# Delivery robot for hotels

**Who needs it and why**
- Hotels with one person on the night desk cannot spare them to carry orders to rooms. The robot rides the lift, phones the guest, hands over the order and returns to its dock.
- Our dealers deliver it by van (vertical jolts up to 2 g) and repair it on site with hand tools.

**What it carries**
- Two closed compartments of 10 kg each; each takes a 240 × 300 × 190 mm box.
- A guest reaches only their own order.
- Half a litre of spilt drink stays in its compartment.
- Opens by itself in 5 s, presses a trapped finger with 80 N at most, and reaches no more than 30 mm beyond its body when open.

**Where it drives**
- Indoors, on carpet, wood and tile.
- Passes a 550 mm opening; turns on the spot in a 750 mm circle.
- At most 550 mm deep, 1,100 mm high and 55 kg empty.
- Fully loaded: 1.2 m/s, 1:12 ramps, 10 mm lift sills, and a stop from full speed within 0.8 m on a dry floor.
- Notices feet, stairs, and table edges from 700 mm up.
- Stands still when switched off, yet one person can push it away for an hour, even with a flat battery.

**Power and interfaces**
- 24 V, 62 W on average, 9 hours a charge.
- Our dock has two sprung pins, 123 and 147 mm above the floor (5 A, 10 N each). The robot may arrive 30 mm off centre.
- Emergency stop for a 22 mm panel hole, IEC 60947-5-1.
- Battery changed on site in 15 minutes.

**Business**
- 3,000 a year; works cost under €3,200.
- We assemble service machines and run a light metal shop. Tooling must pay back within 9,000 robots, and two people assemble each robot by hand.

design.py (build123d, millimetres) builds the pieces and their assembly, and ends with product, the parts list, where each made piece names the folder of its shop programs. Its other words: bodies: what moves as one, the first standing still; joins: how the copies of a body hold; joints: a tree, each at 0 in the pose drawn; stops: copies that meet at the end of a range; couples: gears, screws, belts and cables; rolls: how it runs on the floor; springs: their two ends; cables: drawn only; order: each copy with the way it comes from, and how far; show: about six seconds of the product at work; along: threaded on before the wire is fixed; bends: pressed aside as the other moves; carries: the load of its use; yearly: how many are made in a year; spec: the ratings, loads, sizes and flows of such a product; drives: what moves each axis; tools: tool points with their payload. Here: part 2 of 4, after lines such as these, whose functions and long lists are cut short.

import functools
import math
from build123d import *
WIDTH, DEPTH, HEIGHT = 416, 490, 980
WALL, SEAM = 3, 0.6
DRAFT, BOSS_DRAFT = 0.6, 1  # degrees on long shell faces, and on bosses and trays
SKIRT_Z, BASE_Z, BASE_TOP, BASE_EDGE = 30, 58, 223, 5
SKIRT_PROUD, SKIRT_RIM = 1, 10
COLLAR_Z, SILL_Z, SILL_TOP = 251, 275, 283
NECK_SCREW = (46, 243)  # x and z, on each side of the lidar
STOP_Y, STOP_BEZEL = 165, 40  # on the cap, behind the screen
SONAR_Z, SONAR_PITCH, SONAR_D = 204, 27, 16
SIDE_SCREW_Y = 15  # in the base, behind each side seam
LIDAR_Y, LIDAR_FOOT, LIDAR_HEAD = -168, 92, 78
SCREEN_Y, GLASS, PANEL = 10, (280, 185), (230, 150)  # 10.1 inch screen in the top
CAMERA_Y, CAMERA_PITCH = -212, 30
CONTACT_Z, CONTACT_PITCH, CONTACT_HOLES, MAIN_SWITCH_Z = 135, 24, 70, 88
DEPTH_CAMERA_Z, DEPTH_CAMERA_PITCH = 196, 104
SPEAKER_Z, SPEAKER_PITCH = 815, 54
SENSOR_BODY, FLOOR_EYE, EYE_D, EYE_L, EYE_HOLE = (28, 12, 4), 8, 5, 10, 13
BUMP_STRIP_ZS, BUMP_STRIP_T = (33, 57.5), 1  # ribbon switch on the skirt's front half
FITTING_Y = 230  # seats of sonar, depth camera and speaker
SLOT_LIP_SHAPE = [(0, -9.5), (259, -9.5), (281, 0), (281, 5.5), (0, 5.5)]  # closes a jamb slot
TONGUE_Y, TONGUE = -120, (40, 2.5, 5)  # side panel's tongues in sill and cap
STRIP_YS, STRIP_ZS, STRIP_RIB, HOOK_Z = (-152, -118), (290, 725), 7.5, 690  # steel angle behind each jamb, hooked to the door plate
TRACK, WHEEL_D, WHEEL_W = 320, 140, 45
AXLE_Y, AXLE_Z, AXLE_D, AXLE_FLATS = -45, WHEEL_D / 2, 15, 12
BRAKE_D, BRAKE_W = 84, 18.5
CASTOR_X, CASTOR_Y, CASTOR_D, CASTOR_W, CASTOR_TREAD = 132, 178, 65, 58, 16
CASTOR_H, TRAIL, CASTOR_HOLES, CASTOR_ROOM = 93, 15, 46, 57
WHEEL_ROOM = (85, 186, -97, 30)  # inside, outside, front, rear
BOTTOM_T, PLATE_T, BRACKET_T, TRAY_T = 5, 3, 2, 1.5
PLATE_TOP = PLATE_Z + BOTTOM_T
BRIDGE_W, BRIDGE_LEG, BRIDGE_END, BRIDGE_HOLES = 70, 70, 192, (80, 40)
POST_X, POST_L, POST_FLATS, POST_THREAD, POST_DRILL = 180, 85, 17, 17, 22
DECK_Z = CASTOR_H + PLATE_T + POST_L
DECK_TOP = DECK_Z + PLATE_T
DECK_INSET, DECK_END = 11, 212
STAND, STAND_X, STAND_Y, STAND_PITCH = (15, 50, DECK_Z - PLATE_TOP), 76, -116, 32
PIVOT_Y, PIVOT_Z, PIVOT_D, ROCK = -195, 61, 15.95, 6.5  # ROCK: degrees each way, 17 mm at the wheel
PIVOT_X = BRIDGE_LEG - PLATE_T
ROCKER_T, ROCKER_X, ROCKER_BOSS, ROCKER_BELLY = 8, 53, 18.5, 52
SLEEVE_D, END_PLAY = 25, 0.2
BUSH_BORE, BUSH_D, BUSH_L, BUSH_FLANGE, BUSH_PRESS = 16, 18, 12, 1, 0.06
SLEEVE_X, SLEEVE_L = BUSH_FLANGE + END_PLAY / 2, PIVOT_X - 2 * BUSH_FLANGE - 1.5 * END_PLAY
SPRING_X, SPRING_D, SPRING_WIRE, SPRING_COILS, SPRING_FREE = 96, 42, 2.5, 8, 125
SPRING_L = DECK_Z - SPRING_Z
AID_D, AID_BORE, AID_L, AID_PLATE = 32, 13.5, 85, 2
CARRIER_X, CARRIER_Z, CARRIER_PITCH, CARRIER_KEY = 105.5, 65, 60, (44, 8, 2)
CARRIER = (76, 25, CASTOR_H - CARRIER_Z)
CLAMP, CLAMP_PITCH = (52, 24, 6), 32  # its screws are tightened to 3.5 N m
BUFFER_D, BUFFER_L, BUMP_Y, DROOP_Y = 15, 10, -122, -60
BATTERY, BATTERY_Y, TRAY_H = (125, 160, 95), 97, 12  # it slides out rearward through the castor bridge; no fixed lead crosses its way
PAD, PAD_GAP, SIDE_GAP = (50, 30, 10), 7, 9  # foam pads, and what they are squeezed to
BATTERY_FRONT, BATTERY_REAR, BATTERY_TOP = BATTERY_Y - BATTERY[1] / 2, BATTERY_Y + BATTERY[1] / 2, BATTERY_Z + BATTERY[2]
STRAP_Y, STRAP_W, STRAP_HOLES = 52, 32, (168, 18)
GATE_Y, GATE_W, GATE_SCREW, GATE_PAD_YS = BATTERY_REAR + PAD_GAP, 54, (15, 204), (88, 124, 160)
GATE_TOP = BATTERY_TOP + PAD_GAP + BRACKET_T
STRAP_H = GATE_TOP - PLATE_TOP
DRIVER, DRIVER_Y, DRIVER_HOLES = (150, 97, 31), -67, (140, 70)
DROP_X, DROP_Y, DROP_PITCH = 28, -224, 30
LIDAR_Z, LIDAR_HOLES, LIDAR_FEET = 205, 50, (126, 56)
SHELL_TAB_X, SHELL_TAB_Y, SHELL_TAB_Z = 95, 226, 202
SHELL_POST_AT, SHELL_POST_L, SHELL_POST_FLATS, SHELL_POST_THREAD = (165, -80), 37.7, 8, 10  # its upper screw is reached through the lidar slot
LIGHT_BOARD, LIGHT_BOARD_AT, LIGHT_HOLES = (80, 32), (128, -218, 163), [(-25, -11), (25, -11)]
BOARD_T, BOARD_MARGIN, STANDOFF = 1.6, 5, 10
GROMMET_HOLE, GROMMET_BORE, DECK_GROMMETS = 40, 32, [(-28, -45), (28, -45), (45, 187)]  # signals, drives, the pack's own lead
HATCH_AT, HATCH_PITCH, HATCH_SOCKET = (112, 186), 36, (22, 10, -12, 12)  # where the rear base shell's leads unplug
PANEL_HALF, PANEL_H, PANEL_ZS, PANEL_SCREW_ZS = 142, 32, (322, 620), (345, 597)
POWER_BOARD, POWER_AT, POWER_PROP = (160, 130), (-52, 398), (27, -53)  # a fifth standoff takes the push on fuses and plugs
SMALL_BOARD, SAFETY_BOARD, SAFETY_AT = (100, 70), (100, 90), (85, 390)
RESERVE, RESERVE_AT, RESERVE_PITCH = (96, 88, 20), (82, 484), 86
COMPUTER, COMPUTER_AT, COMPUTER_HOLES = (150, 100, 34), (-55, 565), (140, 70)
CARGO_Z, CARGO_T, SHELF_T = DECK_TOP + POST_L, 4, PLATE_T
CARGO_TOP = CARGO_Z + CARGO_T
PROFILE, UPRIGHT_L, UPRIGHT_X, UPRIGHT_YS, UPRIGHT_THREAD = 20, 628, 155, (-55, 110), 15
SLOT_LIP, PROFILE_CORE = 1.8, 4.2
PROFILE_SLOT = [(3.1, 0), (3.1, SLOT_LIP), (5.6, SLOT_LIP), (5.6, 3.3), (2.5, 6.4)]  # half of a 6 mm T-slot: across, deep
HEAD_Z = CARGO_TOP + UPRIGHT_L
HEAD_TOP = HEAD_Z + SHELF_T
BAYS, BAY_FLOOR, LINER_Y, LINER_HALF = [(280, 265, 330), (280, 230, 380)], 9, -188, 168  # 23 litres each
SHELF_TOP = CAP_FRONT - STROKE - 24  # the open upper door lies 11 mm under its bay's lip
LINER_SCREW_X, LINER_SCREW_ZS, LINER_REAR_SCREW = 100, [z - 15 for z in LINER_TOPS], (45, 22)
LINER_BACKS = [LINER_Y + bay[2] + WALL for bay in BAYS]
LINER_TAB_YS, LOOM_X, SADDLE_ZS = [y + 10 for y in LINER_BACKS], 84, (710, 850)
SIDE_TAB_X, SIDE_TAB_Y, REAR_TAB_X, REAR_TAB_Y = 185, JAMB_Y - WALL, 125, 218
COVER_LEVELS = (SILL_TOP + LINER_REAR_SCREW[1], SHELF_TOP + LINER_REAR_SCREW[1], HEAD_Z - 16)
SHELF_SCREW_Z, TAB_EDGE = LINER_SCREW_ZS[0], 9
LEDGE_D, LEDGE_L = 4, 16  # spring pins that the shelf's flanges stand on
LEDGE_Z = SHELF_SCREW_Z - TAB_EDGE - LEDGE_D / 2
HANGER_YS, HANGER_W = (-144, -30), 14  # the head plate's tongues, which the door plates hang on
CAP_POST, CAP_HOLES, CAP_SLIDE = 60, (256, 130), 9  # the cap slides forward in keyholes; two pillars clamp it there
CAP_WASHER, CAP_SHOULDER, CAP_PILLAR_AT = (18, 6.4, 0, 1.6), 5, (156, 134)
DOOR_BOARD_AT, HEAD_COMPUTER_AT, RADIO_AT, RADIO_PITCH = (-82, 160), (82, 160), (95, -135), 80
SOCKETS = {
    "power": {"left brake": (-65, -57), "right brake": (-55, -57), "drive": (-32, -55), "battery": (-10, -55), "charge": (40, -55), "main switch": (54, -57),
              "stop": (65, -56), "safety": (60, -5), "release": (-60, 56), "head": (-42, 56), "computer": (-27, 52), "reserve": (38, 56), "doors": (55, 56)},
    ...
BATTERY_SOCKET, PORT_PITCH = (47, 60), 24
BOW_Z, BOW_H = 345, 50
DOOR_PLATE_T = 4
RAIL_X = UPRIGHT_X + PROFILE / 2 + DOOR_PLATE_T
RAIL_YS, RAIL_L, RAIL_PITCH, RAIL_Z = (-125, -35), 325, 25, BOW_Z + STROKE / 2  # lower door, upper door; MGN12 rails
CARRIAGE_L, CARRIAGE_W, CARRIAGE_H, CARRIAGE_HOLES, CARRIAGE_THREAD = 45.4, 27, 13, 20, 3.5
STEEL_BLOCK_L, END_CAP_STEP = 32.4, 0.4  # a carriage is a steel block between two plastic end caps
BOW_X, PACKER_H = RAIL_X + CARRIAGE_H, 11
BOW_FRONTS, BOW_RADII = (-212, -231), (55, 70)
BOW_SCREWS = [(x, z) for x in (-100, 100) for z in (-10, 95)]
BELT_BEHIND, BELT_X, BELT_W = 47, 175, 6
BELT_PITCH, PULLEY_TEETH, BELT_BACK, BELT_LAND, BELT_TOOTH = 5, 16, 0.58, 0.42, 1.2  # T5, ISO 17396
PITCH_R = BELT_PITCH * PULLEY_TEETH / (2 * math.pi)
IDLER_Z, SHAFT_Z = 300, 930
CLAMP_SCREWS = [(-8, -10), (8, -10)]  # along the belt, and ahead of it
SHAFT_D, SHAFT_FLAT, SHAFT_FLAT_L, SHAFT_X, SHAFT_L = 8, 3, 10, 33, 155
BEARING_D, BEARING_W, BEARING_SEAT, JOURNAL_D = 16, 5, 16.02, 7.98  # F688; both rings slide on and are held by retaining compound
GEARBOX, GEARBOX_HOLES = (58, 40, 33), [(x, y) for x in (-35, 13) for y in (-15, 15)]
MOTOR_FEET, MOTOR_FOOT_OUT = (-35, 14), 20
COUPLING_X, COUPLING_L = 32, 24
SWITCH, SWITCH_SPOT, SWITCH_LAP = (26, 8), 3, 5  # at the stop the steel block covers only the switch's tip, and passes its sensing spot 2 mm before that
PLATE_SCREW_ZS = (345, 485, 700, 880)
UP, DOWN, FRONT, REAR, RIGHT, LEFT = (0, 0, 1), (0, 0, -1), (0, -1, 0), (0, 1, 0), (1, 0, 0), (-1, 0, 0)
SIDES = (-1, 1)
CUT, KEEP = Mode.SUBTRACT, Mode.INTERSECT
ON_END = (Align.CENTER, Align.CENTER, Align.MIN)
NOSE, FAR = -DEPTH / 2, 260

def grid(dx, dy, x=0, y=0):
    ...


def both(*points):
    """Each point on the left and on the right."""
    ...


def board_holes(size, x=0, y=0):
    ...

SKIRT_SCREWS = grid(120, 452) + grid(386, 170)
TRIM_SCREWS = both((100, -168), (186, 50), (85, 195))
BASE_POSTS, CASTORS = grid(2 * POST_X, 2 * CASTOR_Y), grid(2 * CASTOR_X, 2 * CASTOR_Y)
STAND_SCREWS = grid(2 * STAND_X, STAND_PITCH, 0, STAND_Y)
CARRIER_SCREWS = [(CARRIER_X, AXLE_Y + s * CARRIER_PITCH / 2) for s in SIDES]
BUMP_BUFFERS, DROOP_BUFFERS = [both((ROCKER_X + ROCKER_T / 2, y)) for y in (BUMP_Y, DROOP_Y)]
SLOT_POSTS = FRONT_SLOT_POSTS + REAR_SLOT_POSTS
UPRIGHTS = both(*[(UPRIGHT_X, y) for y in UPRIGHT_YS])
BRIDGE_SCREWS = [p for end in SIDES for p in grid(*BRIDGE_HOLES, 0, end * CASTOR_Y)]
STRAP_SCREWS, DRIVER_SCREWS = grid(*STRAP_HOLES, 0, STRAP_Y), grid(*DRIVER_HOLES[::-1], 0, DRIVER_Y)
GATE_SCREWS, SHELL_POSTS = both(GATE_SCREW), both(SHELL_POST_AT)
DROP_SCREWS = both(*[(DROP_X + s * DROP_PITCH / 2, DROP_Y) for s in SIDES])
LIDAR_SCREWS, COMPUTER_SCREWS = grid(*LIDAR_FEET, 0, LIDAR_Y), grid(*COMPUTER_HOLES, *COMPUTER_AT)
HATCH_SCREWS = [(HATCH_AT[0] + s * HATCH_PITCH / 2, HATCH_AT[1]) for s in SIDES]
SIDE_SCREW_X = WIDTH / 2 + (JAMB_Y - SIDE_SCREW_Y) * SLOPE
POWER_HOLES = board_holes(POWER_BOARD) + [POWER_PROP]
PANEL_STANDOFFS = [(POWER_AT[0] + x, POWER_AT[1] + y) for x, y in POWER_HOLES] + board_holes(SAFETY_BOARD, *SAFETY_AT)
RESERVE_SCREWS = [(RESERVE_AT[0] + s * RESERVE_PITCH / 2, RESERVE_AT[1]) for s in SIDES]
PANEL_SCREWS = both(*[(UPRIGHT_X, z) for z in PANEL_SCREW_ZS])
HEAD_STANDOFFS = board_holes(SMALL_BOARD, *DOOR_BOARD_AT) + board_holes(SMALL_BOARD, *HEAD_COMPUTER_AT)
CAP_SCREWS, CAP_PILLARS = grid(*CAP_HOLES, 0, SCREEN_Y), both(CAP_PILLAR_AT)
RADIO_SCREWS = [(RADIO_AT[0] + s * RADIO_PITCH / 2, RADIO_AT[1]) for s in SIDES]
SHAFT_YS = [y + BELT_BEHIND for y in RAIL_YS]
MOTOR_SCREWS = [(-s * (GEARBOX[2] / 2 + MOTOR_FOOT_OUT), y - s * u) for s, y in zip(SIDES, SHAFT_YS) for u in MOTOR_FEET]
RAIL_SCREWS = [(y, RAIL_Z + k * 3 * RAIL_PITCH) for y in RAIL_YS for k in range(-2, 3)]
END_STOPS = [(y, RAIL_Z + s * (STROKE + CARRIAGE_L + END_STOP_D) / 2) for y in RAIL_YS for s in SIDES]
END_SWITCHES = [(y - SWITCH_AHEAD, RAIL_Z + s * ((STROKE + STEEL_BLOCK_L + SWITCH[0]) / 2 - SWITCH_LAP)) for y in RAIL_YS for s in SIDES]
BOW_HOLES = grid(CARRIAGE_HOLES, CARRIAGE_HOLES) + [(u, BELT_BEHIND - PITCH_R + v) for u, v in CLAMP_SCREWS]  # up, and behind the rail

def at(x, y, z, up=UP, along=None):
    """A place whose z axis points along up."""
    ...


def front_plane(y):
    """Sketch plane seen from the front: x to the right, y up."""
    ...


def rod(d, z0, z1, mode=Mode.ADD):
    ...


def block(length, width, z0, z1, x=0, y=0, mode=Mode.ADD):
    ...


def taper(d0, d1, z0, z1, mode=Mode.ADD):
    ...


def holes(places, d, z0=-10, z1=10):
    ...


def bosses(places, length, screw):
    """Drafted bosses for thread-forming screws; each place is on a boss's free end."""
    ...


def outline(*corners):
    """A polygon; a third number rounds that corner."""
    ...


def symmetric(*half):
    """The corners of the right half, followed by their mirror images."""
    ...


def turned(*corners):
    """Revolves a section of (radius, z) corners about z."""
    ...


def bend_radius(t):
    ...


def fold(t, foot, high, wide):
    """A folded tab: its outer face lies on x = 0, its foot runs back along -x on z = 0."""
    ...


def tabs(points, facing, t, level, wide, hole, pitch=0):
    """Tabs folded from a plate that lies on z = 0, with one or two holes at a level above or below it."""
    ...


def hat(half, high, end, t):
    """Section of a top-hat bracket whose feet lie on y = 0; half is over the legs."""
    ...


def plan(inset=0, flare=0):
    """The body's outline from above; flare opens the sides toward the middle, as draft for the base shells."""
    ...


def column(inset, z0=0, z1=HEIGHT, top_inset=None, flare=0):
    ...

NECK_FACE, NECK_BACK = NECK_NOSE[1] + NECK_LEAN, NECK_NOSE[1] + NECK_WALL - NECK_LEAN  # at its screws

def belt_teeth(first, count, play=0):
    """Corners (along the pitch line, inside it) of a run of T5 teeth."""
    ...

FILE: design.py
def make_belt_clamp():  # the bow bears on z = 0, the belt's pitch line runs along x
    half = 3 * BELT_PITCH
    with BuildPart() as clamp:
        with BuildSketch():
            with Locations((0, -4.5)):
                Rectangle(2 * half, 20)
        extrude(amount=-2.5)
        with BuildSketch(Plane.XY.offset(-2.5)):
            Polygon((-half, BELT_LAND + 0.05), *belt_teeth(-3, 6, 0.05), (half, BELT_LAND + 0.05), (half, 3.8), (-half, 3.8), align=None)
            with Locations((0, -BELT_BACK - 1.25)):
                Rectangle(2 * half, 2.5)
        extrude(amount=-7.5)
        with BuildSketch():
            Rectangle(2 * half, 40)
        extrude(amount=-10, taper=BOSS_DRAFT, mode=KEEP)
        bosses([at(x, y, -10, DOWN) for x, y in CLAMP_SCREWS], 10, 2.9)
    return clamp.part


def make_packer():  # the upper bow bears on z = 0
    with BuildPart() as packer:
        with BuildSketch():
            with Locations((0, 7)):
                RectangleRounded(30, 44, 4)
        extrude(amount=-2.5)
        with Locations(*BOW_HOLES):
            taper(6.6, 7, -PACKER_H, -2.5)
            taper(3.7, 3.4, -PACKER_H, 0, CUT)
    return packer.part


def make_slot_lip():
    with BuildPart() as lip:
        extrude(outline(*SLOT_LIP_SHAPE), 1, dir=UP)
    return lip.part


def make_battery_pad():  # self-adhesive, with a slip film on its face
    with BuildPart() as pad:
        Box(*PAD, align=ON_END)
    return pad.part


# ---------------------------------------------------------------- sheet metal
def make_bottom_plate():
    inside, outside, front, rear = WHEEL_ROOM
    x, y = CASTOR_X - CASTOR_ROOM, CASTOR_Y - CASTOR_ROOM
    toe = STAND_Y - STAND[1] / 2
    half = [(x, -FAR), (x, toe - 18, 20), (inside, toe, 5), (inside, rear, 8), (outside, rear, 8), (outside, front, 3), (FAR, front),
            (FAR, y), (x, y, CASTOR_ROOM), (x, FAR)]
    with BuildPart() as plate:
        with BuildSketch():
            add(plan(8))
            add(outline(*symmetric(*half)), mode=KEEP)  # a wheel drops out through its room when it is changed
        extrude(amount=BOTTOM_T)
        holes(STAND_SCREWS, 6.6)
        holes(BRIDGE_SCREWS, 5)
        holes(SKIRT_SCREWS + STRAP_SCREWS + GATE_SCREWS + DRIVER_SCREWS + DROOP_BUFFERS, 4)
        holes(DROP_SCREWS, 3)
        holes(both((DROP_X, DROP_Y)), 14)
    return plate.part


def make_castor_bridge():
    high = CASTOR_H + PLATE_T - PLATE_TOP
    with BuildPart() as bridge:
        extrude(Plane((0, 0, high), RIGHT, REAR) * hat(BRIDGE_LEG, high, BRIDGE_END, PLATE_T), BRIDGE_W / 2, both=True)
        ends = bridge.edges().filter_by(Axis.Z).group_by(Axis.X)
        fillet(ends[0] + ends[-1], 28)
        holes(grid(*BRIDGE_HOLES), 5.5)
        holes([(x, y - CASTOR_Y) for x, y in GATE_SCREWS], 4.5)
        holes(both(*grid(CASTOR_HOLES, CASTOR_HOLES, CASTOR_X)), 5.5, 0, high)
        holes(both((POST_X, 0)), 6.6, 0, high)
        holes([at(s * BRIDGE_LEG, PIVOT_Y + CASTOR_Y, PIVOT_Z - PLATE_TOP, RIGHT) for s in SIDES], 6.2)  # the front one carries the pivot shaft
    return bridge.part


def swung(y, z, angle):
    """The point of a rocker's side view that comes to (y, z) when its wheel rises by angle."""
    p = Vector(y - PIVOT_Y, z - PIVOT_Z).rotate(Axis.Z, -angle)
    return PIVOT_Y + p.X, PIVOT_Z + p.Y


def make_right_rocker():  # an upright arm with a flange; the wheel carrier bears on z = 0, the spring on top
    t, r = ROCKER_T, bend_radius(ROCKER_T)
    nose, heel, tail, knee = PIVOT_Y - ROCKER_BOSS, AXLE_Y - CARRIER[0] / 2, AXLE_Y + CARRIER[0] / 2, CASTOR_H - r
    low, high = PIVOT_Z - ROCKER_BOSS, PIVOT_Z + ROCKER_BOSS
    horn = [swung(BUMP_Y - s * 10, DECK_Z - BUFFER_L, ROCK) for s in SIDES]
    sole = [swung(DROOP_Y + s * 10, PLATE_TOP + BUFFER_L, -ROCK) for s in SIDES]
    arm = outline((nose, low, ROCKER_BOSS - 0.5), (PIVOT_Y + 6, low, 10), (PIVOT_Y + 35, ROCKER_BELLY, 10), (heel - 8, ROCKER_BELLY, 10), *sole,
                  (tail, sole[1][1], 4), (tail, knee), (heel, knee), (heel, high, 3), (heel - t, high, 3), *[(*p, 2) for p in horn],
                  (horn[1][0], high, 12), (nose, high, ROCKER_BOSS - 0.5))
    with BuildPart() as rocker:
        extrude(Plane.YZ.offset(ROCKER_X) * Pos(0, -CASTOR_H) * arm, t, dir=RIGHT)
        with Locations(at(ROCKER_X, AXLE_Y, t, RIGHT)):
            add(fold(t, r + t + 2, CARRIER_X + CARRIER[1] / 2 - ROCKER_X, CARRIER[0]))
        holes([at(ROCKER_X, PIVOT_Y, PIVOT_Z - CASTOR_H, RIGHT)], SLEEVE_D + 0.2)
        holes(CARRIER_SCREWS, 6.6)
        with BuildSketch():
            with Locations((CARRIER_X, AXLE_Y)):
                SlotOverall(CARRIER_KEY[0] + 0.2, CARRIER_KEY[1] + 0.2, rotation=90)
        extrude(amount=t, mode=CUT)
    return rocker.part


def make_left_rocker():
    with BuildPart() as rocker:
        mirror(make_right_rocker(), Plane.YZ)
    return rocker.part


def make_axle_clamp():
    with BuildPart() as clamp:
        with BuildSketch():
            RectangleRounded(*CLAMP[:2], 4)
        extrude(amount=CLAMP[2])
        holes(both((CLAMP_PITCH / 2, 0)), 6.6)
    return clamp.part


def make_battery_tray():
    front, rear, bridge = BATTERY_FRONT - PAD_GAP - TRAY_T, BATTERY_REAR, CASTOR_Y - BRIDGE_W / 2 - 5
    with BuildPart() as tray:
        extrude(front_plane(rear) * hat(BATTERY[0] / 2 - TRAY_T, TRAY_H, STRAP_HOLES[0] / 2 + 7, TRAY_T), rear - front - 5, dir=FRONT)
        with BuildSketch():  # the feet end at the wheels' rooms and at the bridge, where the legs stand on their edges
            Rectangle(WIDTH, 2 * WHEEL_ROOM[3] + 4)
            with Locations((0, rear)):
                Rectangle(WIDTH, 2 * (rear - bridge))
        extrude(amount=PLATE_T + 0.2, mode=CUT)
        with Locations(at(0, front, TRAY_H - TRAY_T, UP, FRONT)):
            add(fold(TRAY_T, 12, 40, 100))
        holes(STRAP_SCREWS, 4.5)
    return tray.part


def make_battery_gate():  # its nose goes under the strap, and its two screws draw its pads down on the pack
    y, t, r, top, toe = GATE_Y, BRACKET_T, bend_radius(BRACKET_T), GATE_TOP - PLATE_TOP - PLATE_T, CASTOR_Y + BRIDGE_W / 2
    section = outline((toe, 0), (toe, t), (y + t, t, r), (y + t, top, r + t), (STRAP_Y, top), (STRAP_Y, top - t), (y, top - t, r), (y, 0, r + t))
    with BuildPart() as gate:
        extrude(Plane.YZ * section, GATE_W / 2, both=True)
        ends = gate.edges().filter_by(Axis.Z).group_by(Axis.Y)
        fillet(ends[0] + ends[-1], 4)
        holes(GATE_SCREWS, 4.5)
    return gate.part


def make_battery_strap():
    with BuildPart() as strap:
        extrude(Plane.XZ * hat(BATTERY[0] / 2 + SIDE_GAP + TRAY_T, STRAP_H, STRAP_HOLES[0] / 2 + 7, TRAY_T), STRAP_W / 2, both=True)
        holes(grid(*STRAP_HOLES), 4.5)
    return strap.part


def make_lidar_bracket():
    high = LIDAR_Z - DECK_TOP
    with BuildPart() as bracket:
        extrude(Plane.XZ * hat(52, high, LIDAR_FEET[0] / 2 + 7, BRACKET_T), 38, both=True)
        holes(grid(*LIDAR_FEET), 4.5)
        holes(grid(LIDAR_HOLES, LIDAR_HOLES), 3.4, 0, high)
        holes([(0, 0)], 24, 0, high)
        back, level = NECK_BACK - LIDAR_Y, NECK_SCREW[1] - DECK_TOP  # the tab that the neck is screwed to
        with Locations(at(0, back + BRACKET_T, high - BRACKET_T, UP, REAR)):
            add(fold(BRACKET_T, 20, level - high + BRACKET_T, 80))
        with BuildSketch(front_plane(back)):
            with Locations((0, level - 2)):
                RectangleRounded(2 * NECK_SCREW[0] + 14, 17, 3)
        extrude(amount=-BRACKET_T)
        holes([at(s * NECK_SCREW[0], back, level, FRONT) for s in SIDES], CLINCH_HOLE)
    return bracket.part


def make_motor_bracket():  # the gearbox bears on x = 0, its shaft passes over the origin
    level = SHAFT_Z - HEAD_TOP
    with BuildPart() as bracket:
        with Locations(at(0, -11, 0, UP, LEFT)):
            add(fold(BRACKET_T, MOTOR_FOOT_OUT + 8, level + 22, 64))
        holes([at(0, y, level + z, RIGHT) for y, z in GEARBOX_HOLES], 4.5)
        holes([at(0, 0, level, RIGHT)], 14)
        holes([(MOTOR_FOOT_OUT, y) for y in MOTOR_FEET], 4.5)
    return bracket.part


CLINCH_HOLE, STANDOFF_HOLE = 5.4, 4.2  # M4 self-clinching nut, M3 self-clinching standoff


def make_lidar_deck():
    with BuildPart() as deck:
        with BuildSketch():
            add(plan(DECK_INSET))
            Rectangle(WIDTH, 2 * DECK_END, mode=KEEP)
            with Locations(*both((TRACK / 2, 0))):
                RectangleRounded(40, 130, 12, mode=CUT)
        extrude(amount=PLATE_T)
        tabs(both((SHELL_TAB_X, -SHELL_TAB_Y)), FRONT, PLATE_T, SHELL_TAB_Z - DECK_Z, 30, 4.6)
        tabs(both((SHELL_TAB_X, SHELL_TAB_Y)), REAR, PLATE_T, SHELL_TAB_Z - DECK_Z, 30, CLINCH_HOLE)
        for s in SIDES:
            tabs([(s * (SIDE_SCREW_X - WALL - 0.1), SIDE_SCREW_Y)], (s, 0, 0), PLATE_T, SHELL_TAB_Z - DECK_Z, 16, CLINCH_HOLE)
        holes(STAND_SCREWS + BASE_POSTS + SLOT_POSTS, 6.6)
        holes(LIDAR_SCREWS + HATCH_SCREWS + BUMP_BUFFERS, CLINCH_HOLE)
        block(HATCH_SOCKET[0] + 0.6, HATCH_SOCKET[1] + 0.6, 0, PLATE_T, *HATCH_AT, CUT)
        holes(SHELL_POSTS, 4.5)
        holes(DECK_GROMMETS, GROMMET_HOLE)
    return deck.part


def cover_tabs(t, level):
    """The tabs that side panels and rear shell are screwed to."""
    tabs(both((SIDE_TAB_X, SIDE_TAB_Y)), REAR, t, level, 24, CLINCH_HOLE)
    tabs(both((REAR_TAB_X, REAR_TAB_Y)), REAR, t, level, 30, CLINCH_HOLE)


DECK_HALF = WIDTH / 2 - DECK_INSET
DECK_REAR = [(DECK_HALF, SIDE_TAB_Y - 13), (148, SIDE_TAB_Y - 13, 4), (148, REAR_TAB_Y - 13, 4)]
TRUNK_BAY = [(72, REAR_TAB_Y - 13, 4), (72, SIDE_TAB_Y - 13, 4)]
LOOM_BAY = [(104, REAR_TAB_Y - 13, 4), (104, LINER_BACKS[1], 4)]


def make_cargo_deck():
    level = COVER_LEVELS[0] - CARGO_Z
    with BuildPart() as deck:
        with BuildSketch():
            add(outline(*symmetric((DECK_HALF, -200, 50), *DECK_REAR, *TRUNK_BAY)))
            with Locations((0, 55)):
                RectangleRounded(170, 110, 20, mode=CUT)
        extrude(amount=CARGO_T)
        cover_tabs(CARGO_T, level)
        tabs([(0, LINER_TAB_YS[0] + CARGO_T)], REAR, CARGO_T, level, 116, 4.2, 2 * LINER_REAR_SCREW[0])
        holes(SLOT_POSTS, 6.6)
        holes(UPRIGHTS, 5.5)
        holes(TRIM_SCREWS, 4.2)
    return deck.part


def make_shelf():
    z, half = SHELF_TOP - SHELF_T, UPRIGHT_X - PROFILE / 2
    middle, pitch = sum(UPRIGHT_YS) / 2, UPRIGHT_YS[1] - UPRIGHT_YS[0]
    with BuildPart() as shelf:
        with BuildSketch():
            add(outline(*symmetric((half - 8, LINER_Y + 12, 6), (half - 8, 125, 2), (DECK_HALF, 125, 4), *DECK_REAR, *LOOM_BAY)))
            with Locations((0, 50)):
                RectangleRounded(190, 120, 20, mode=CUT)
        extrude(amount=SHELF_T)
        cover_tabs(SHELF_T, COVER_LEVELS[1] - z)
        tabs([(0, LINER_TAB_YS[1] + SHELF_T)], REAR, SHELF_T, COVER_LEVELS[1] - z, 116, 4.2, 2 * LINER_REAR_SCREW[0])
        tabs(both((LINER_SCREW_X, LINER_Y + WALL)), FRONT, SHELF_T, SHELF_SCREW_Z - z, 30, CLINCH_HOLE)
        for s in SIDES:
            tabs([(s * half, middle)], (s, 0, 0), SHELF_T, SHELF_SCREW_Z - z, pitch + PROFILE, 4.5, pitch)
    return shelf.part


def make_head_plate():
    half = UPRIGHT_X + PROFILE / 2 - 1
    with BuildPart() as plate:
        with BuildSketch():
            add(outline(*symmetric((half, LINER_Y + 12, 20), (half, 125, 4), (DECK_HALF, 125, 4), *DECK_REAR)))
            with Locations(*[(0, y) for y in HANGER_YS]):
                RectangleRounded(2 * RAIL_X, HANGER_W, 1)
            with Locations(*[(x, y + CAP_SLIDE / 2) for x, y in CAP_SCREWS]):  # keyholes
                SlotCenterToCenter(CAP_SLIDE, 6, rotation=90, mode=CUT)
                with Locations((0, CAP_SLIDE / 2)):
                    Circle(5, mode=CUT)
        extrude(amount=SHELF_T)
        cover_tabs(SHELF_T, COVER_LEVELS[2] - HEAD_Z)
        tabs(both((LINER_SCREW_X, LINER_Y + WALL)), FRONT, SHELF_T, LINER_SCREW_ZS[1] - HEAD_Z, 30, CLINCH_HOLE)
        holes(UPRIGHTS, 5.5)
        holes(MOTOR_SCREWS + RADIO_SCREWS, CLINCH_HOLE)
        holes(HEAD_STANDOFFS, STANDOFF_HOLE)
        holes(CAP_PILLARS, 4.5)
    return plate.part


def make_door_plate():  # x runs rearward from the middle, y up from the floor
    y0, y1, z0, z1 = RAIL_YS[0] - 35, SHAFT_YS[1] + 20, IDLER_Z - 14, SHAFT_Z + 18
    with BuildPart() as plate:
        with BuildSketch():
            add(outline((y0, z0, 4), (y1, z0, 4), (y1, z1, 12), (y0, z1, 12)))
            with Locations((-4, 410), (-4, 580), (-4, 790)):  # lightening windows
                SlotOverall(140, 34, rotation=90, mode=CUT)
            with Locations((-108, HOOK_Z)):
                RectangleRounded(60, 190, 16, align=(Align.CENTER, Align.MIN), mode=CUT)
            with Locations(*[(y, HEAD_TOP) for y in HANGER_YS]):
                Rectangle(HANGER_W + 0.3, 6, align=(Align.CENTER, Align.MAX), mode=CUT)
            with Locations(*[(y, IDLER_Z) for y in SHAFT_YS]):  # belt tensioning slots, which keep the nuts from turning
                RectangleRounded(6.2, 18, 1, mode=CUT)
        extrude(amount=DOOR_PLATE_T)
        holes([(y, SHAFT_Z) for y in SHAFT_YS], BEARING_SEAT)
        holes([(UPRIGHT_YS[0], z) for z in PLATE_SCREW_ZS], 4.5)
        holes(RAIL_SCREWS + END_STOPS + END_SWITCHES, 3)
    return plate.part


def make_board_panel():  # its feet bear on z = 0
    z0, z1 = PANEL_ZS
    with BuildPart() as panel:
        extrude(front_plane(z0) * hat(PANEL_HALF, PANEL_H, UPRIGHT_X + PROFILE / 2, BRACKET_T), z1 - z0, dir=REAR)
        ends = panel.edges().filter_by(Axis.Z).group_by(Axis.X)
        fillet(ends[0] + ends[-1], 5)
        with BuildSketch():  # air behind the power board, and a way for the lamp's lead
            with Locations(POWER_AT):
                RectangleRounded(124, 94, 12)
            with Locations((LOOM_X - 4, 562)):
                RectangleRounded(90, 64, 12)
        extrude(amount=PANEL_H, mode=CUT)
        holes(PANEL_SCREWS, 4.5)
        holes(PANEL_STANDOFFS, STANDOFF_HOLE, 0, PANEL_H)
        holes(COMPUTER_SCREWS + RESERVE_SCREWS, CLINCH_HOLE, 0, PANEL_H)
    return panel.part


def make_right_jamb_strip():
    (y0, y1), (z0, z1), t, r = STRIP_YS, STRIP_ZS, TRAY_T, bend_radius(TRAY_T)
    x, outer, inner, jaw = WIDTH / 2 - WALL, RAIL_X + 0.2, RAIL_X - DOOR_PLATE_T - 0.2, HOOK_Z - TONGUE[2]
    rib, tip = x - STRIP_RIB, inner - 8
    hook = [(outer + 1.5, jaw), (outer, jaw + 1.5), (outer, HOOK_Z + 0.3), (inner, HOOK_Z + 0.3), (inner, jaw + 1.5), (inner - 1.5, jaw)]
    with BuildPart() as strip:
        extrude(Pos(0, 0, z0) * outline((x, y0), (x, y1, r + t), (tip, y1), (tip, y1 - t), (x - t, y1 - t, r), (x - t, y0)), z1 - z0, dir=UP)
        with BuildSketch(front_plane(0)):
            add(outline((x, z0), (rib, z0), (rib, jaw - 22, 10), (outer + 8, jaw, 3), *hook, (tip, jaw, 2), (tip, HOOK_Z + 12, 5), (rib, z1), (x, z1)))
        extrude(amount=FAR, dir=FRONT, mode=KEEP)
    return strip.part


def make_left_jamb_strip():
    with BuildPart() as strip:
        mirror(make_right_jamb_strip(), Plane.YZ)
    return strip.part


def bow(door):
    """The steel hoop inside a door, whose legs run back to the carriages."""
    half, front, r, t = BOW_X + door * PACKER_H + BRACKET_T, BOW_FRONTS[door], BOW_RADII[door], BRACKET_T
    end = RAIL_YS[door] + 34
    with BuildPart() as hoop:
        extrude(outline(*symmetric((half, front, r), (half, end), (half - t, end), (half - t, front + t, r - t))), BOW_H / 2, both=True)
        fillet(hoop.edges().filter_by(Axis.X).group_by(Axis.Y)[-1], 5)
        with BuildSketch(front_plane(front)):
            add(outline(*symmetric((112, 0), (112, 107, 10))))
            with Locations((0, 52)):
                RectangleRounded(170, 70, 12, mode=CUT)
        extrude(amount=-t)
        holes([at(x, front, z, FRONT) for x, z in BOW_SCREWS], 4)
        holes([at(s * half, RAIL_YS[door] + v, u, RIGHT) for s in SIDES for u, v in BOW_HOLES], 3.4)
    return hoop.part


def make_lower_bow():
    return bow(0)


def make_upper_bow():
    return bow(1)


def make_charge_contact():
    with BuildPart() as contact:
        with BuildSketch():
            SlotOverall(80, 12)
        extrude(amount=PLATE_T)
        holes(both((CONTACT_HOLES / 2, 0)), 3)
    return contact.part


# ---------------------------------------------------------------- cut from bar
def tapped_ends(length):
    """M6 in both ends of a post."""
    with Locations(at(0, 0, 0), at(0, 0, length, DOWN)):
        rod(6, 0, POST_THREAD, CUT)
        rod(5, 0, POST_DRILL, CUT)
        taper(5, 0, POST_DRILL, POST_DRILL + 1.5, CUT)


def make_post():
    with BuildPart() as post:
        with BuildSketch():
            RegularPolygon(POST_FLATS / 2, 6, major_radius=False)
        extrude(amount=POST_L)
        tapped_ends(POST_L)
    return post.part


def make_shell_post():
    with BuildPart() as post:
        with BuildSketch():
            RegularPolygon(SHELL_POST_FLATS / 2, 6, major_radius=False)
            Circle(3.3 / 2, mode=CUT)
        extrude(amount=SHELL_POST_L)
        holes([at(0, 0, 0), at(0, 0, SHELL_POST_L, DOWN)], 4, 0, SHELL_POST_THREAD)
    return post.part


def reamed(d, z0, z1):
    """A bore with a lead-in at each end."""
    rod(d, z0, z1, CUT)
    taper(d + 1, d, z0, z0 + 0.5, CUT)
    taper(d, d + 1, z1 - 0.5, z1, CUT)


def make_deck_stand():
    with BuildPart() as stand:
        Box(*STAND, align=ON_END)
        with GridLocations(0, STAND_PITCH, 1, 2):
            tapped_ends(STAND[2])
    return stand.part

def make_pivot_shaft():
    with BuildPart() as shaft:
        rod(PIVOT_D, 0, 2 * PIVOT_X)
        chamfer(shaft.edges().filter_by(GeomType.CIRCLE), 0.5)
        tapped_ends(2 * PIVOT_X)
    return shaft.part


def make_rocker_sleeve():  # reamed H7 for the bushes after welding
    with BuildPart() as sleeve:
        rod(SLEEVE_D, 0, SLEEVE_L)
        reamed(BUSH_D, 0, SLEEVE_L)
    return sleeve.part


AXLE_SLOT, CARRIER_THREAD, CARRIER_DRILL = (AXLE_D + 0.2, AXLE_Z + AXLE_FLATS / 2 - CARRIER_Z), 15, 20


def make_wheel_carrier():
    with BuildPart() as carrier:
        Box(*CARRIER, align=ON_END)
        block(AXLE_SLOT[0], CARRIER[1], 0, AXLE_SLOT[1], mode=CUT)
        with BuildSketch(Plane.XY.offset(CARRIER[2])):  # the key that squares the wheel to its rocker
            SlotOverall(*CARRIER_KEY[:2])
        extrude(amount=CARRIER_KEY[2])
        with Locations(*both((CLAMP_PITCH / 2, 0)), *[at(s * CARRIER_PITCH / 2, 0, CARRIER[2], DOWN) for s in SIDES]):
            rod(6, 0, CARRIER_THREAD, CUT)
            rod(5, 0, CARRIER_DRILL, CUT)
    return carrier.part


def profile_corners():
    """The 20 x 20 section with a T-slot in each face."""
    h = PROFILE / 2
    side = [(1 - h, -h)] + [(-u, d - h) for u, d in symmetric(*PROFILE_SLOT)] + [(h - 1, -h)]
    return [(x * c - y * s, x * s + y * c) for c, s in ((1, 0), (0, 1), (-1, 0), (0, -1)) for x, y in side]


def make_upright():
    with BuildPart() as upright:
        with BuildSketch():
            Polygon(*profile_corners(), align=None)
            Circle(PROFILE_CORE / 2, mode=CUT)
        extrude(amount=UPRIGHT_L)
        holes([at(0, 0, 0), at(0, 0, UPRIGHT_L, DOWN)], 5, 0, UPRIGHT_THREAD)
        holes([at(0, 0, LEDGE_Z - CARGO_TOP, RIGHT)], LEDGE_D)
    return upright.part


def make_half_shaft():
    with BuildPart() as shaft:
        rod(JOURNAL_D, 0, SHAFT_L)
        chamfer(shaft.edges().filter_by(GeomType.CIRCLE), 0.5)
        for z in (0, SHAFT_L - SHAFT_FLAT_L):  # flats for the set screws
            block(SHAFT_D, SHAFT_D, z, z + SHAFT_FLAT_L, SHAFT_FLAT + SHAFT_D / 2, mode=CUT)
    return shaft.part


def ring(outer, bore, z0, z1):
    with BuildPart() as part:
        rod(outer, z0, z1)
        rod(bore, z0, z1, CUT)
    return part.part


def make_wheel_spring():
    return ring(SPRING_D, SPRING_D - 2 * SPRING_WIRE, 0, SPRING_L)


# ---------------------------------------------------------------- circuit boards
def board(size, screws):
    with BuildPart() as pcb:
        with BuildSketch():
            RectangleRounded(*size, 2)
        extrude(amount=BOARD_T)
        holes(screws, 3.2)
    return pcb.part


def make_power_board():
    return board(POWER_BOARD, POWER_HOLES)


def make_safety_board():
    return board(SAFETY_BOARD, board_holes(SAFETY_BOARD))


def make_door_board():
    return board(SMALL_BOARD, board_holes(SMALL_BOARD))


def make_light_board():
    return board(LIGHT_BOARD, LIGHT_HOLES)


# ---------------------------------------------------------------- bought: hub motor (z outward along the axle, from the tread's middle)
AXLE_END = CARRIER_X - CARRIER[1] / 2 - 2 - TRACK / 2
HUB_BEARINGS = (-20.5, 10)


def make_hub_axle():
    with BuildPart() as axle:
        rod(AXLE_D, AXLE_END, 19)
        chamfer(axle.edges().filter_by(GeomType.CIRCLE), 0.5)
        for s in SIDES:
            block(4, AXLE_D, AXLE_END, AXLE_END + CARRIER[1] + 2, s * (AXLE_FLATS / 2 + 2), mode=CUT)
        rod(8, AXLE_END, -6, CUT)  # the lead's way
    return axle.part


def make_hub_stator():
    with BuildPart() as stator:
        turned((AXLE_D / 2, -5), (12, -5), (12, -2), (28, -2), (28, -11), (50, -11), (50, 11), (28, 11), (28, 2), (12, 2), (12, 5), (AXLE_D / 2, 5))
        with PolarLocations(42, 18):
            Box(18, 5, 22, mode=CUT)
    return stator.part


def make_hub_winding():
    with BuildPart() as winding:
        for s in SIDES:
            turned((34, s * 11), (47, s * 11), (47, s * 15.5, 3), (34, s * 15.5, 3))
        with PolarLocations(40.5, 18):
            Box(12, 4.6, 22)
    return winding.part


def make_hub_encoder():
    return ring(50, AXLE_D, -9, -7.4)


def make_hub_magnets():
    with BuildPart() as magnets:
        turned((50.6, -12), (57, -12), (57, 12), (50.6, 12))
        with PolarLocations(51.5, 20):
            Box(4, 1.5, 24, mode=CUT)
    return magnets.part


def make_hub_shell():
    with BuildPart() as shell:
        turned((0, 20), (13, 20), (13, 19), (16, 19), (16, 10), (20, 10), (20, 18), (57, 18), (57, -18), (60, -18), (60, 21, 1), (24, 21), (21, 22.5), (0, 22.5))
    return shell.part


def make_hub_cover():
    with BuildPart() as cover:
        turned((8, -22.5), (21, -22.5), (24, -21), (60, -21, 1), (60, -18), (20, -18), (20, -11.5), (16, -11.5), (16, -20.5), (13, -20.5), (13, -21), (8, -21))
        with PolarLocations(54, 6):
            rod(6, -22.5, -21)
    return cover.part


def make_hub_brake():  # springs press its armature onto the disc; the coil draws it off
    r, z0, z1 = BRAKE_D / 2, -WHEEL_W / 2 - BRAKE_W, -WHEEL_W / 2 - 1
    with BuildPart() as brake:
        turned((AXLE_D / 2, z0), (r, z0, 1), (r, z1, 1), (15, z1), (15, z1 - 2.3), (r - 5, z1 - 2.3), (r - 5, z1 - 4.7), (AXLE_D / 2, z1 - 4.7))
    return brake.part


def make_hub_brake_disc():
    r, z = BRAKE_D / 2 - 6, -WHEEL_W / 2
    with BuildPart() as disc:
        turned((8.5, z), (8.5, z - 5.5), (r, z - 5.5), (r, z - 3.5), (14, z - 3.5), (14, z))
    return disc.part


def make_hub_bearing():  # 6002-2RS
    with BuildPart() as bearing:
        turned((7.53, 0), (10, 0), (10, 0.6), (14, 0.6), (14, 0), (16, 0), (16, 9), (14, 9), (14, 8.4), (10, 8.4), (10, 9), (7.53, 9))
    return bearing.part


def make_tyre():
    r, h = WHEEL_D / 2, WHEEL_W / 2
    grooves = [p for z in (-8, 8) for p in ((r, z - 1.5), (r - 2, z - 1), (r - 2, z + 1), (r, z + 1.5))]
    with BuildPart() as tyre:
        turned((60, -h), (r, -h, 7), *grooves, (r, h, 7), (60, h))
    return tyre.part


# ---------------------------------------------------------------- bought: castor (its plate's top on z = 0, trailing toward +x)
CASTOR_AXLE = at(TRAIL, 0, CASTOR_D / 2 - CASTOR_H, REAR)


def make_castor_plate():
    with BuildPart() as mount:
        with BuildSketch():
            RectangleRounded(60, 60, 5)
        extrude(amount=-5)
        rod(44, -13, -5)  # ball race
        rod(10, -38, -13)
        holes(grid(CASTOR_HOLES, CASTOR_HOLES), 5)
    return mount.part


def make_castor_fork():
    z, half = CASTOR_D / 2 - CASTOR_H, CASTOR_W / 2 - CASTOR_TREAD - 0.3
    with BuildPart() as fork:
        extrude(Plane.XZ * outline((-17, -20), (-17, z - 6, 16), (TRAIL, z - 27, 22), (TRAIL + 30, z, 20), (17, -20)), half, both=True)
        rod(42, -22, -13.1)
        rod(10.1, -38.2, -13, CUT)
        holes([CASTOR_AXLE], 8.1, -half, half)
    return fork.part


def make_castor_wheels():
    r, out, inside = CASTOR_D / 2, CASTOR_W / 2, CASTOR_W / 2 - CASTOR_TREAD
    half = [(0, out), (8, out), (9, out - 2), (r - 9, out - 2), (r - 8, out), (r, out, 3), (r, inside, 3), (4, inside)]
    with BuildPart() as wheels:
        turned(*half, *[(c[0], -c[1], *c[2:]) for c in reversed(half)])
    return wheels.part


# ---------------------------------------------------------------- bought: door drive
def make_door_motor():
    length, width, high = GEARBOX
    with BuildPart() as motor:
        with BuildSketch():
            with Locations((-11, 0)):
                RectangleRounded(length, width, 3)
        extrude(amount=-high)
        rod(13, -high - 1, 1)
        with Locations(at(-11 - length / 2, 0, -high / 2, LEFT)):
            rod(31.5, 0, 52)
            rod(28, 52, 62)  # Hall encoder
        rod(SHAFT_D + 0.1, -high - 1, 1, CUT)
        holes(GEARBOX_HOLES, 4, -7, 0)
    return motor.part


def make_door_motor_shaft():
    with BuildPart() as shaft:
        rod(SHAFT_D, -GEARBOX[2] - 15, 15)
        chamfer(shaft.edges().filter_by(GeomType.CIRCLE), 0.4)
        for z in (-GEARBOX[2] - 15, 3):
            block(SHAFT_D, SHAFT_D, z, z + 12, SHAFT_FLAT + SHAFT_D / 2, mode=CUT)
    return shaft.part


COUPLING_SCREWS, PULLEY_SCREW, HUB_D = (-6, 6), 9, 18


def make_coupling():
    with BuildPart() as coupling:
        add(ring(HUB_D, SHAFT_D + 0.03, -COUPLING_L / 2, COUPLING_L / 2))
        chamfer(coupling.edges().filter_by(GeomType.CIRCLE), 0.4)
        holes([at(0, 0, z, RIGHT) for z in COUPLING_SCREWS], 4, 0, HUB_D)
        rod(SHAFT_D + 1, -3.5, 3.5, CUT)
        for z, s in ((-2.5, -1), (0, 1), (2.5, -1)):  # the helical cut
            block(HUB_D, HUB_D, z - 0.25, z + 0.25, s * 4, mode=CUT)
    return coupling.part


def toothed_wheel():
    r = PITCH_R - BELT_LAND - 0.05
    with BuildPart() as wheel:
        with BuildSketch():
            Circle(r)
            with PolarLocations(r, PULLEY_TEETH, 180 / PULLEY_TEETH):
                Polygon((0.3, 1.7), (-1.5, 0.9), (-1.5, -0.9), (0.3, -1.7), align=None, mode=CUT)
        extrude(amount=3.75, both=True)
        rod(28, 3.75, 4.75)
        rod(28, -4.75, -3.75)
    return wheel.part


def make_pulley():
    with BuildPart() as pulley:
        add(toothed_wheel())
        rod(HUB_D, 4.75, 13)
        rod(SHAFT_D + 0.03, -5, 13, CUT)
        holes([at(0, 0, PULLEY_SCREW, RIGHT)], 4, 0, HUB_D)
    return pulley.part


def make_idler():
    with BuildPart() as idler:
        add(toothed_wheel())
        rod(9.06, -5, 5, CUT)
    return idler.part


def make_idler_hub():
    with BuildPart() as hub:
        turned((2.6, -6), (6, -6), (6, -5.1), (4.5, -5.1), (4.5, 5.1), (6, 5.1), (6, 6), (2.6, 6))
    return hub.part


def make_belt():  # the idler turns at the origin, the pulley on +x
    span, arc = SHAFT_Z - IDLER_Z, math.pi * PITCH_R

    def point(s, inside):
        r, lap, s = PITCH_R - inside, s // (span + arc), s % (span + arc)
        turn = max(s - span, 0) / PITCH_R
        x, y = min(s, span) + r * math.sin(turn), -r * math.cos(turn)
        return (span - x, -y) if lap else (x, y)

    with BuildPart() as belt:
        with BuildSketch(mode=Mode.PRIVATE) as back:
            with Locations((span / 2, 0)):
                SlotCenterToCenter(span, 2 * (PITCH_R + BELT_BACK))
        teeth = Wire.make_polygon([point(*p) for p in belt_teeth(0, 2 * span // BELT_PITCH + PULLEY_TEETH)])
        extrude(Pos(0, 0, -BELT_W / 2) * Face(back.wire(), [teeth]), BELT_W, dir=UP, clean=False)
    return belt.part


def make_rail():
    with BuildPart() as rail:
        extrude(Plane.YZ * outline(*symmetric((6, 0), (6, 4.5), (5, 5.5), (6, 6.5), (6, 8))), RAIL_L / 2, both=True)
        with GridLocations(RAIL_PITCH, 0, RAIL_L // RAIL_PITCH, 1):
            rod(3.5, 0, 8, CUT)
            rod(6, 3.5, 8, CUT)
    return rail.part


def make_carriage():
    with BuildPart() as carriage:
        for length, step in ((STEEL_BLOCK_L, 0), (CARRIAGE_L, END_CAP_STEP)):
            half = CARRIAGE_W / 2 - step
            section = symmetric((6.05, 8.05), (6.05, 6.48), (5.07, 5.5), (6.05, 4.52), (6.05, 3), (half, 3), (half, CARRIAGE_H - step))
            extrude(Plane.YZ * outline(*section), length / 2, both=True)
        holes(grid(CARRIAGE_HOLES, CARRIAGE_HOLES), 3, CARRIAGE_H - CARRIAGE_THREAD, CARRIAGE_H)
    return carriage.part


def make_bearing_outer():
    with BuildPart() as outer:
        turned((5.35, 0), (9, 0), (9, 1), (BEARING_D / 2, 1), (BEARING_D / 2, BEARING_W - 0.3), (BEARING_D / 2 - 0.3, BEARING_W), (5.35, BEARING_W))
    return outer.part


def make_bearing_inner():
    return ring(10.6, SHAFT_D, 0, BEARING_W)


def buffer(d, high, stud, length):
    with BuildPart() as stop:
        rod(d, 0, high)
        rod(stud, -length, 0)
    return stop.part


def make_spring_aid():  # at its free length; a screw through its bore holds the bonded steel plate at z = 0
    with BuildPart() as aid:
        turned((3.3, 0), (AID_D / 2, 0), (AID_D / 2, AID_L, 3), (AID_BORE / 2, AID_L), (AID_BORE / 2, AID_PLATE), (3.3, AID_PLATE))
    return aid.part


def make_end_switch():  # its tip points along x; the lead leaves its tail
    length, side = SWITCH
    with BuildPart() as switch:
        block(length, side, 0, side)
        rod(3.2, 0, side, CUT)
        holes([at(length / 2 - SWITCH_SPOT, s * side / 2, side / 2, REAR) for s in SIDES], 4, -0.1, 0.1)  # the sensing spot
    return switch.part


# ---------------------------------------------------------------- bought: electrics
def make_battery():
    with BuildPart() as battery:
        Box(*BATTERY, align=ON_END)
        fillet(battery.edges(), 4)
        with Locations(at(BATTERY_SOCKET[0], BATTERY[1] / 2, BATTERY_SOCKET[1], REAR)):
            block(16, 9, 0, 8)  # XT60 socket
    return battery.part


def flanged_case(size, screws):
    with BuildPart() as case:
        block(size[0] - 22, size[1], 0, size[2])
        fillet(case.edges().filter_by(Axis.Y).group_by(Axis.Z)[-1], 2)
        block(size[0], size[1], 0, 2)
        holes(screws, 4.5)
    return case.part


def make_servo_driver():
    with BuildPart() as driver:
        add(flanged_case(DRIVER, grid(*DRIVER_HOLES)))
        for x, y in grid(100, 60):  # sockets: two motors at one end, supply and CAN at the other
            block(12, 34, DRIVER[2], DRIVER[2] + 9, x, y)
    return driver.part


def make_reserve_battery():
    return flanged_case(RESERVE, both((RESERVE_PITCH / 2, 0)))


def make_navigation_computer():
    with BuildPart() as computer:
        add(flanged_case(COMPUTER, grid(*COMPUTER_HOLES)))
        with GridLocations(8, 0, 14, 1):  # cooling fins
            block(5, COMPUTER[1], COMPUTER[2] - 7, COMPUTER[2], mode=CUT)
        with GridLocations(PORT_PITCH, 0, 5, 1):  # sockets
            block(16, 6, 8, 22, 0, COMPUTER[1] / 2 + 3)
    return computer.part


def make_lidar():
    foot, head, top = LIDAR_FOOT / 2, LIDAR_HEAD / 2, COLLAR_Z - 2 - LIDAR_Z
    with BuildPart() as lidar:
        turned((0, 0), (foot, 0), (foot, 22, 2), (head, 24), (head - 1, top, 2), (0, top))
        holes(grid(LIDAR_HOLES, LIDAR_HOLES), 3, 0, 8)
        block(14, 10, -14, 0)  # socket
    return lidar.part


def make_sonar():
    with BuildPart() as sonar:
        block(2 * SONAR_PITCH + 16, 20, -BOARD_T, 0)
        block(12, 6, -8, -BOARD_T)
        with Locations(*both((SONAR_PITCH / 2, 0))):
            rod(SONAR_D, 0, -NOSE - FITTING_Y + 0.5)
            taper(8, 11, -NOSE - FITTING_Y - 1, -NOSE - FITTING_Y + 0.5, CUT)
        holes(both((SONAR_PITCH + 3, 0)), 3.2)
    return sonar.part


def make_drop_sensor():
    with BuildPart() as sensor:
        block(DROP_PITCH + 8, 16, 0, 2)
        block(20, 16, 2, 12)
        rod(11, -2, 0)
        holes(both((DROP_PITCH / 2, 0)), 3.4)
    return sensor.part


def range_sensor(eye, reach):
    with BuildPart() as sensor:
        block(*SENSOR_BODY[:2], -reach - SENSOR_BODY[2], -reach)
        rod(eye, -reach, 0)
    return sensor.part


def make_bump_strip():
    with BuildPart() as strip:
        add(column(-BUMP_STRIP_T - SKIRT_PROUD / 2, SKIRT_Z, BASE_Z + WALL, -BUMP_STRIP_T - SKIRT_PROUD, DRAFT))
        add(column(-SKIRT_PROUD / 2, SKIRT_Z, BASE_Z + WALL, -SKIRT_PROUD, DRAFT), mode=CUT)
        block(2 * FAR, FAR, *BUMP_STRIP_ZS, 0, -FAR / 2 - SEAM, KEEP)
    return strip.part


def make_hatch_socket():
    with BuildPart() as body:
        block(*HATCH_SOCKET)
        block(HATCH_PITCH + 10, 12, 0, 2)
        holes(both((HATCH_PITCH / 2, 0)), 4.5)
    return body.part


def make_depth_camera():
    with BuildPart() as camera:
        block(90, 24, -14, 8)
        block(DEPTH_CAMERA_PITCH + 10, 12, -BOARD_T, 0)
        with BuildSketch():
            SlotOverall(76, 16)
        extrude(amount=14)
        holes([(x, 0) for x in (-26, 0, 26)], 9, 13, 14)
        holes(both((DEPTH_CAMERA_PITCH / 2, 0)), 3.2)
    return camera.part


def make_top_camera():
    with BuildPart() as camera:
        block(CAMERA_PITCH + 8, 20, -BOARD_T, 0)
        rod(15.6, 0, 12)
        taper(5, 10, 11, 12, CUT)
        holes(both((CAMERA_PITCH / 2, 0)), 3.2)
    return camera.part


def make_stop_body():
    with BuildPart() as body:
        rod(29.5, 0, 7)
        fillet(body.edges().group_by(Axis.Z)[-1], 1.2)
        rod(STOP_BEZEL, 0, 2)
        rod(22, -14, 0)
        block(15, 15, -42, -14)  # two NC contacts
        rod(18.2, 1, 7, CUT)
    return body.part


def make_stop_head():
    with BuildPart() as head:
        turned((0, 5), (9, 5), (9, 13), (15, 13, 1), (15, 25, 4), (0, 25))
        with BuildSketch(Plane.XY.offset(25)):  # twist-to-release arrows
            for turn in (0, 120, 240):
                SlotArc(Edge.make_circle(8, start_angle=turn, end_angle=turn + 70), 1.4)
            with PolarLocations(8, 3):
                RegularPolygon(2.2, 3, rotation=30)
        extrude(amount=-0.6, mode=CUT)
    return head.part


def make_stop_nut():
    with BuildPart() as nut:
        add(ring(29, 22, -6, 0))
        with PolarLocations(14.5, 12):
            rod(3, -6, 0, CUT)
    return nut.part


def push_button(contacts):
    with BuildPart() as button:
        turned((0, -26), (7, -26), (7, -15), (8, -15), (8, 0), (9, 0), (9, 2, 0.8), (6, 2), (6, 2.3), (0, 2.3))
        with GridLocations(8 / (contacts - 1), 0, contacts, 1):
            block(0.5, 2.8, -33, -26)
    return button.part


def hex_nut(d, flats, high):
    with BuildPart() as nut:
        with BuildSketch():
            RegularPolygon(flats / 2, 6, major_radius=False)
            Circle(d / 2, mode=CUT)
        extrude(amount=high)
    return nut.part


def make_screen():
    with BuildPart() as screen:
        with BuildSketch():
            RectangleRounded(*GLASS, 10)
        extrude(amount=2)
        block(*PANEL, -8, 0)
        block(24, 10, -14, -8, 60, 65)
    return screen.part


def make_screen_computer():
    with BuildPart() as computer:
        add(board(SMALL_BOARD, board_holes(SMALL_BOARD)))
        block(40, 40, BOARD_T, 20)  # heat sink and fan
        rod(37, 14, 20, CUT)
        rod(16, 14, 19)
        with PolarLocations(12.5, 7):
            block(10, 1.2, 14, 19)
        for x, y in SOCKETS["screen"].values():
            block(14, 10, BOARD_T, 10, x, y)
    return computer.part


def make_radio():
    with BuildPart() as radio:
        add(flanged_case((RADIO_PITCH + 10, 50, 20), both((RADIO_PITCH / 2, 0))))
        with GridLocations(20, 0, 3, 1):  # antenna sockets
            rod(6, 20, 26)
    return radio.part


def make_antenna():
    with BuildPart() as antenna:
        block(16, 45, -0.6, 0)
    return antenna.part


def make_speaker():
    with BuildPart() as speaker:
        with BuildSketch():
            RectangleRounded(66, 66, 7)
        extrude(amount=-2)
        taper(34, 60, -16, -2)
        rod(42, -28, -16)
        taper(18, 56, -10, 0, CUT)
        holes(grid(SPEAKER_PITCH, SPEAKER_PITCH), 4)
    return speaker.part


def make_bay_lamp():
    with BuildPart() as lamp:
        block(200, 12, -5, 0)
    return lamp.part


def make_grommet():
    r, bore, t = GROMMET_HOLE / 2, GROMMET_BORE / 2, PLATE_T
    with BuildPart() as grommet:
        turned((bore, -2, 1), (r + 3, -2, 1), (r + 3, 0), (r, 0), (r, t), (r + 3, t), (r + 3, t + 2, 1), (bore, t + 2, 1))
    return grommet.part


def make_cable_clip():
    with BuildPart() as clip:
        block(12, 12, 0, 8)
        block(12, 9.6, 3, 6.8, mode=CUT)
        block(12, 1.5, 6.8, 8, mode=CUT)
    return clip.part


def make_cable_saddle():
    with BuildPart() as saddle:
        block(14, 24, 0, 2)
        with Locations(at(0, 0, 17.5, RIGHT)):
            rod(33, -4, 4)
            rod(30, -4, 4, CUT)
        block(8, 0.5, 30, 35, mode=CUT)
    return saddle.part


# ---------------------------------------------------------------- bought: fasteners
BUTTON_HEADS = {3: (5.7, 1.65, 2), 4: (7.6, 2.2, 2.5), 5: (9.5, 2.75, 3), 6: (10.5, 3.3, 4)}  # ISO 7380: across, high, key


def socket(key, z0, z1):
    with BuildSketch(Plane.XY.offset(z0)) as hexagon:
        RegularPolygon(key / 2, 6, major_radius=False)
    extrude(hexagon.sketch, z1 - z0, mode=CUT)


@functools.cache
def button_screw(d, length):
    head, high, key = BUTTON_HEADS[d]
    with BuildPart() as screw:
        turned((0, -length), (0.4 * d, -length), (d / 2, 0.1 * d - length), (d / 2, 0), (head / 2, 0), (head / 2, 0.25 * high), (0.27 * head, high), (0, high))
        socket(key, 0.3 * high, high)
    return screw.part


def make_rail_screw():  # ISO 4762 M3x8
    with BuildPart() as screw:
        rod(3, -8, 0)
        rod(5.5, 0, 3)
        socket(2.5, 1.4, 3)
    return screw.part


@functools.cache
def tapping_screw(d, length):
    with BuildPart() as screw:
        turned((0, -length), (0.1 * d, -length), (d / 2, 0.8 * d - length), (d / 2, 0), (0.94 * d, 0), (0.94 * d, 0.48 * d), (0.63 * d, 0.82 * d), (0, 0.82 * d))
        for length, width in ((d, 0.2 * d), (0.2 * d, d)):
            block(length, width, 0.4 * d, d, mode=CUT)
    return screw.part


def make_set_screw():  # ISO 4026 M4x6
    with BuildPart() as screw:
        turned((0, -6), (1.25, -6), (2, -5.25), (2, 0), (0, 0))
        socket(2, -2.5, 0)
    return screw.part


def make_clinch_nut():
    with BuildPart() as nut:
        turned((2, -0.9), (CLINCH_HOLE / 2, -0.9), (CLINCH_HOLE / 2, 0), (3.95, 0), (3.95, 2), (2, 2))
    return nut.part


def make_cap_post():
    with BuildPart() as post:
        with BuildSketch():
            RegularPolygon(3.5, 6, major_radius=False)
        extrude(amount=CAP_POST)
        holes([at(0, 0, 0), at(0, 0, CAP_POST, DOWN)], 4, 0, 10)
    return post.part


def make_cap_pillar():
    with BuildPart() as pillar:
        add(make_cap_post())
        rod(4, CAP_POST - 10, CAP_POST + 6)
    return pillar.part


def make_shoulder_screw():  # DIN 923 M4
    z0, z1 = CAP_SHOULDER, CAP_SHOULDER + 2.4
    with BuildPart() as screw:
        turned((0, -6), (2, -6), (2, 0), (2.75, 0), (2.75, z0), (4.25, z0), (4.25, z1, 0.6), (0, z1))
        block(9, 1.2, z1 - 1.2, z1, mode=CUT)
    return screw.part


def make_ledge_pin():  # ISO 8752
    with BuildPart() as pin:
        rod(LEDGE_D, -LEDGE_L, 0)
        chamfer(pin.edges().filter_by(GeomType.CIRCLE), 0.4)
        rod(LEDGE_D - 1.6, -LEDGE_L, 0, CUT)
        block(LEDGE_D, 0.5, -LEDGE_L, 0, -LEDGE_D / 2, mode=CUT)
    return pin.part


def slot_nut(d, length):  # the profile's face is on z = 0, its slot runs along x
    with BuildPart() as nut:
        extrude(Plane.YZ * outline(*symmetric((3.3, -5), (5, -3.3), (5, -SLOT_LIP), (2.9, -SLOT_LIP), (2.9, -0.6))), length / 2, both=True)
        rod(d, -5, 0, CUT)
    return nut.part


def make_slot_nut():  # a sprung ball keeps it where it is set
    with BuildPart() as nut:
        add(slot_nut(4, 16))
        with Locations((5.5, 0, 1.5 - PROFILE_SLOT[-1][1])):
            Sphere(1.5)
    return nut.part


# ---------------------------------------------------------------- where the copies sit: piece, then purpose
def on(points, z, up=UP):
    return [at(x, y, z, up) for x, y in points]


def facing(points, y, up):
    return [at(x, y, z, up) for x, z in points]


def outward(x, points, along=UP):
    """Places at (y, z) on the left and on the right, looking away from the middle."""
    return [at(s * x, y, z, (s, 0, 0), along) for s in SIDES for y, z in points]


def around(places, points, z):
    return [place * Pos(x, y, z) for place in places for x, y in points]


FLIP, ABOUT_TURN = Rot(180, 0, 0), Rot(0, 0, 180)
HUBS, PIVOT = outward(TRACK / 2, [(AXLE_Y, AXLE_Z)]), [(PIVOT_Y, PIVOT_Z)]
CARRIERS = [at(s * CARRIER_X, AXLE_Y, CARRIER_Z, UP, REAR) for s in SIDES]
AXLE_CLAMPS = [at(s * CARRIER_X, AXLE_Y, AXLE_Z - AXLE_FLATS / 2, DOWN, REAR) for s in SIDES]
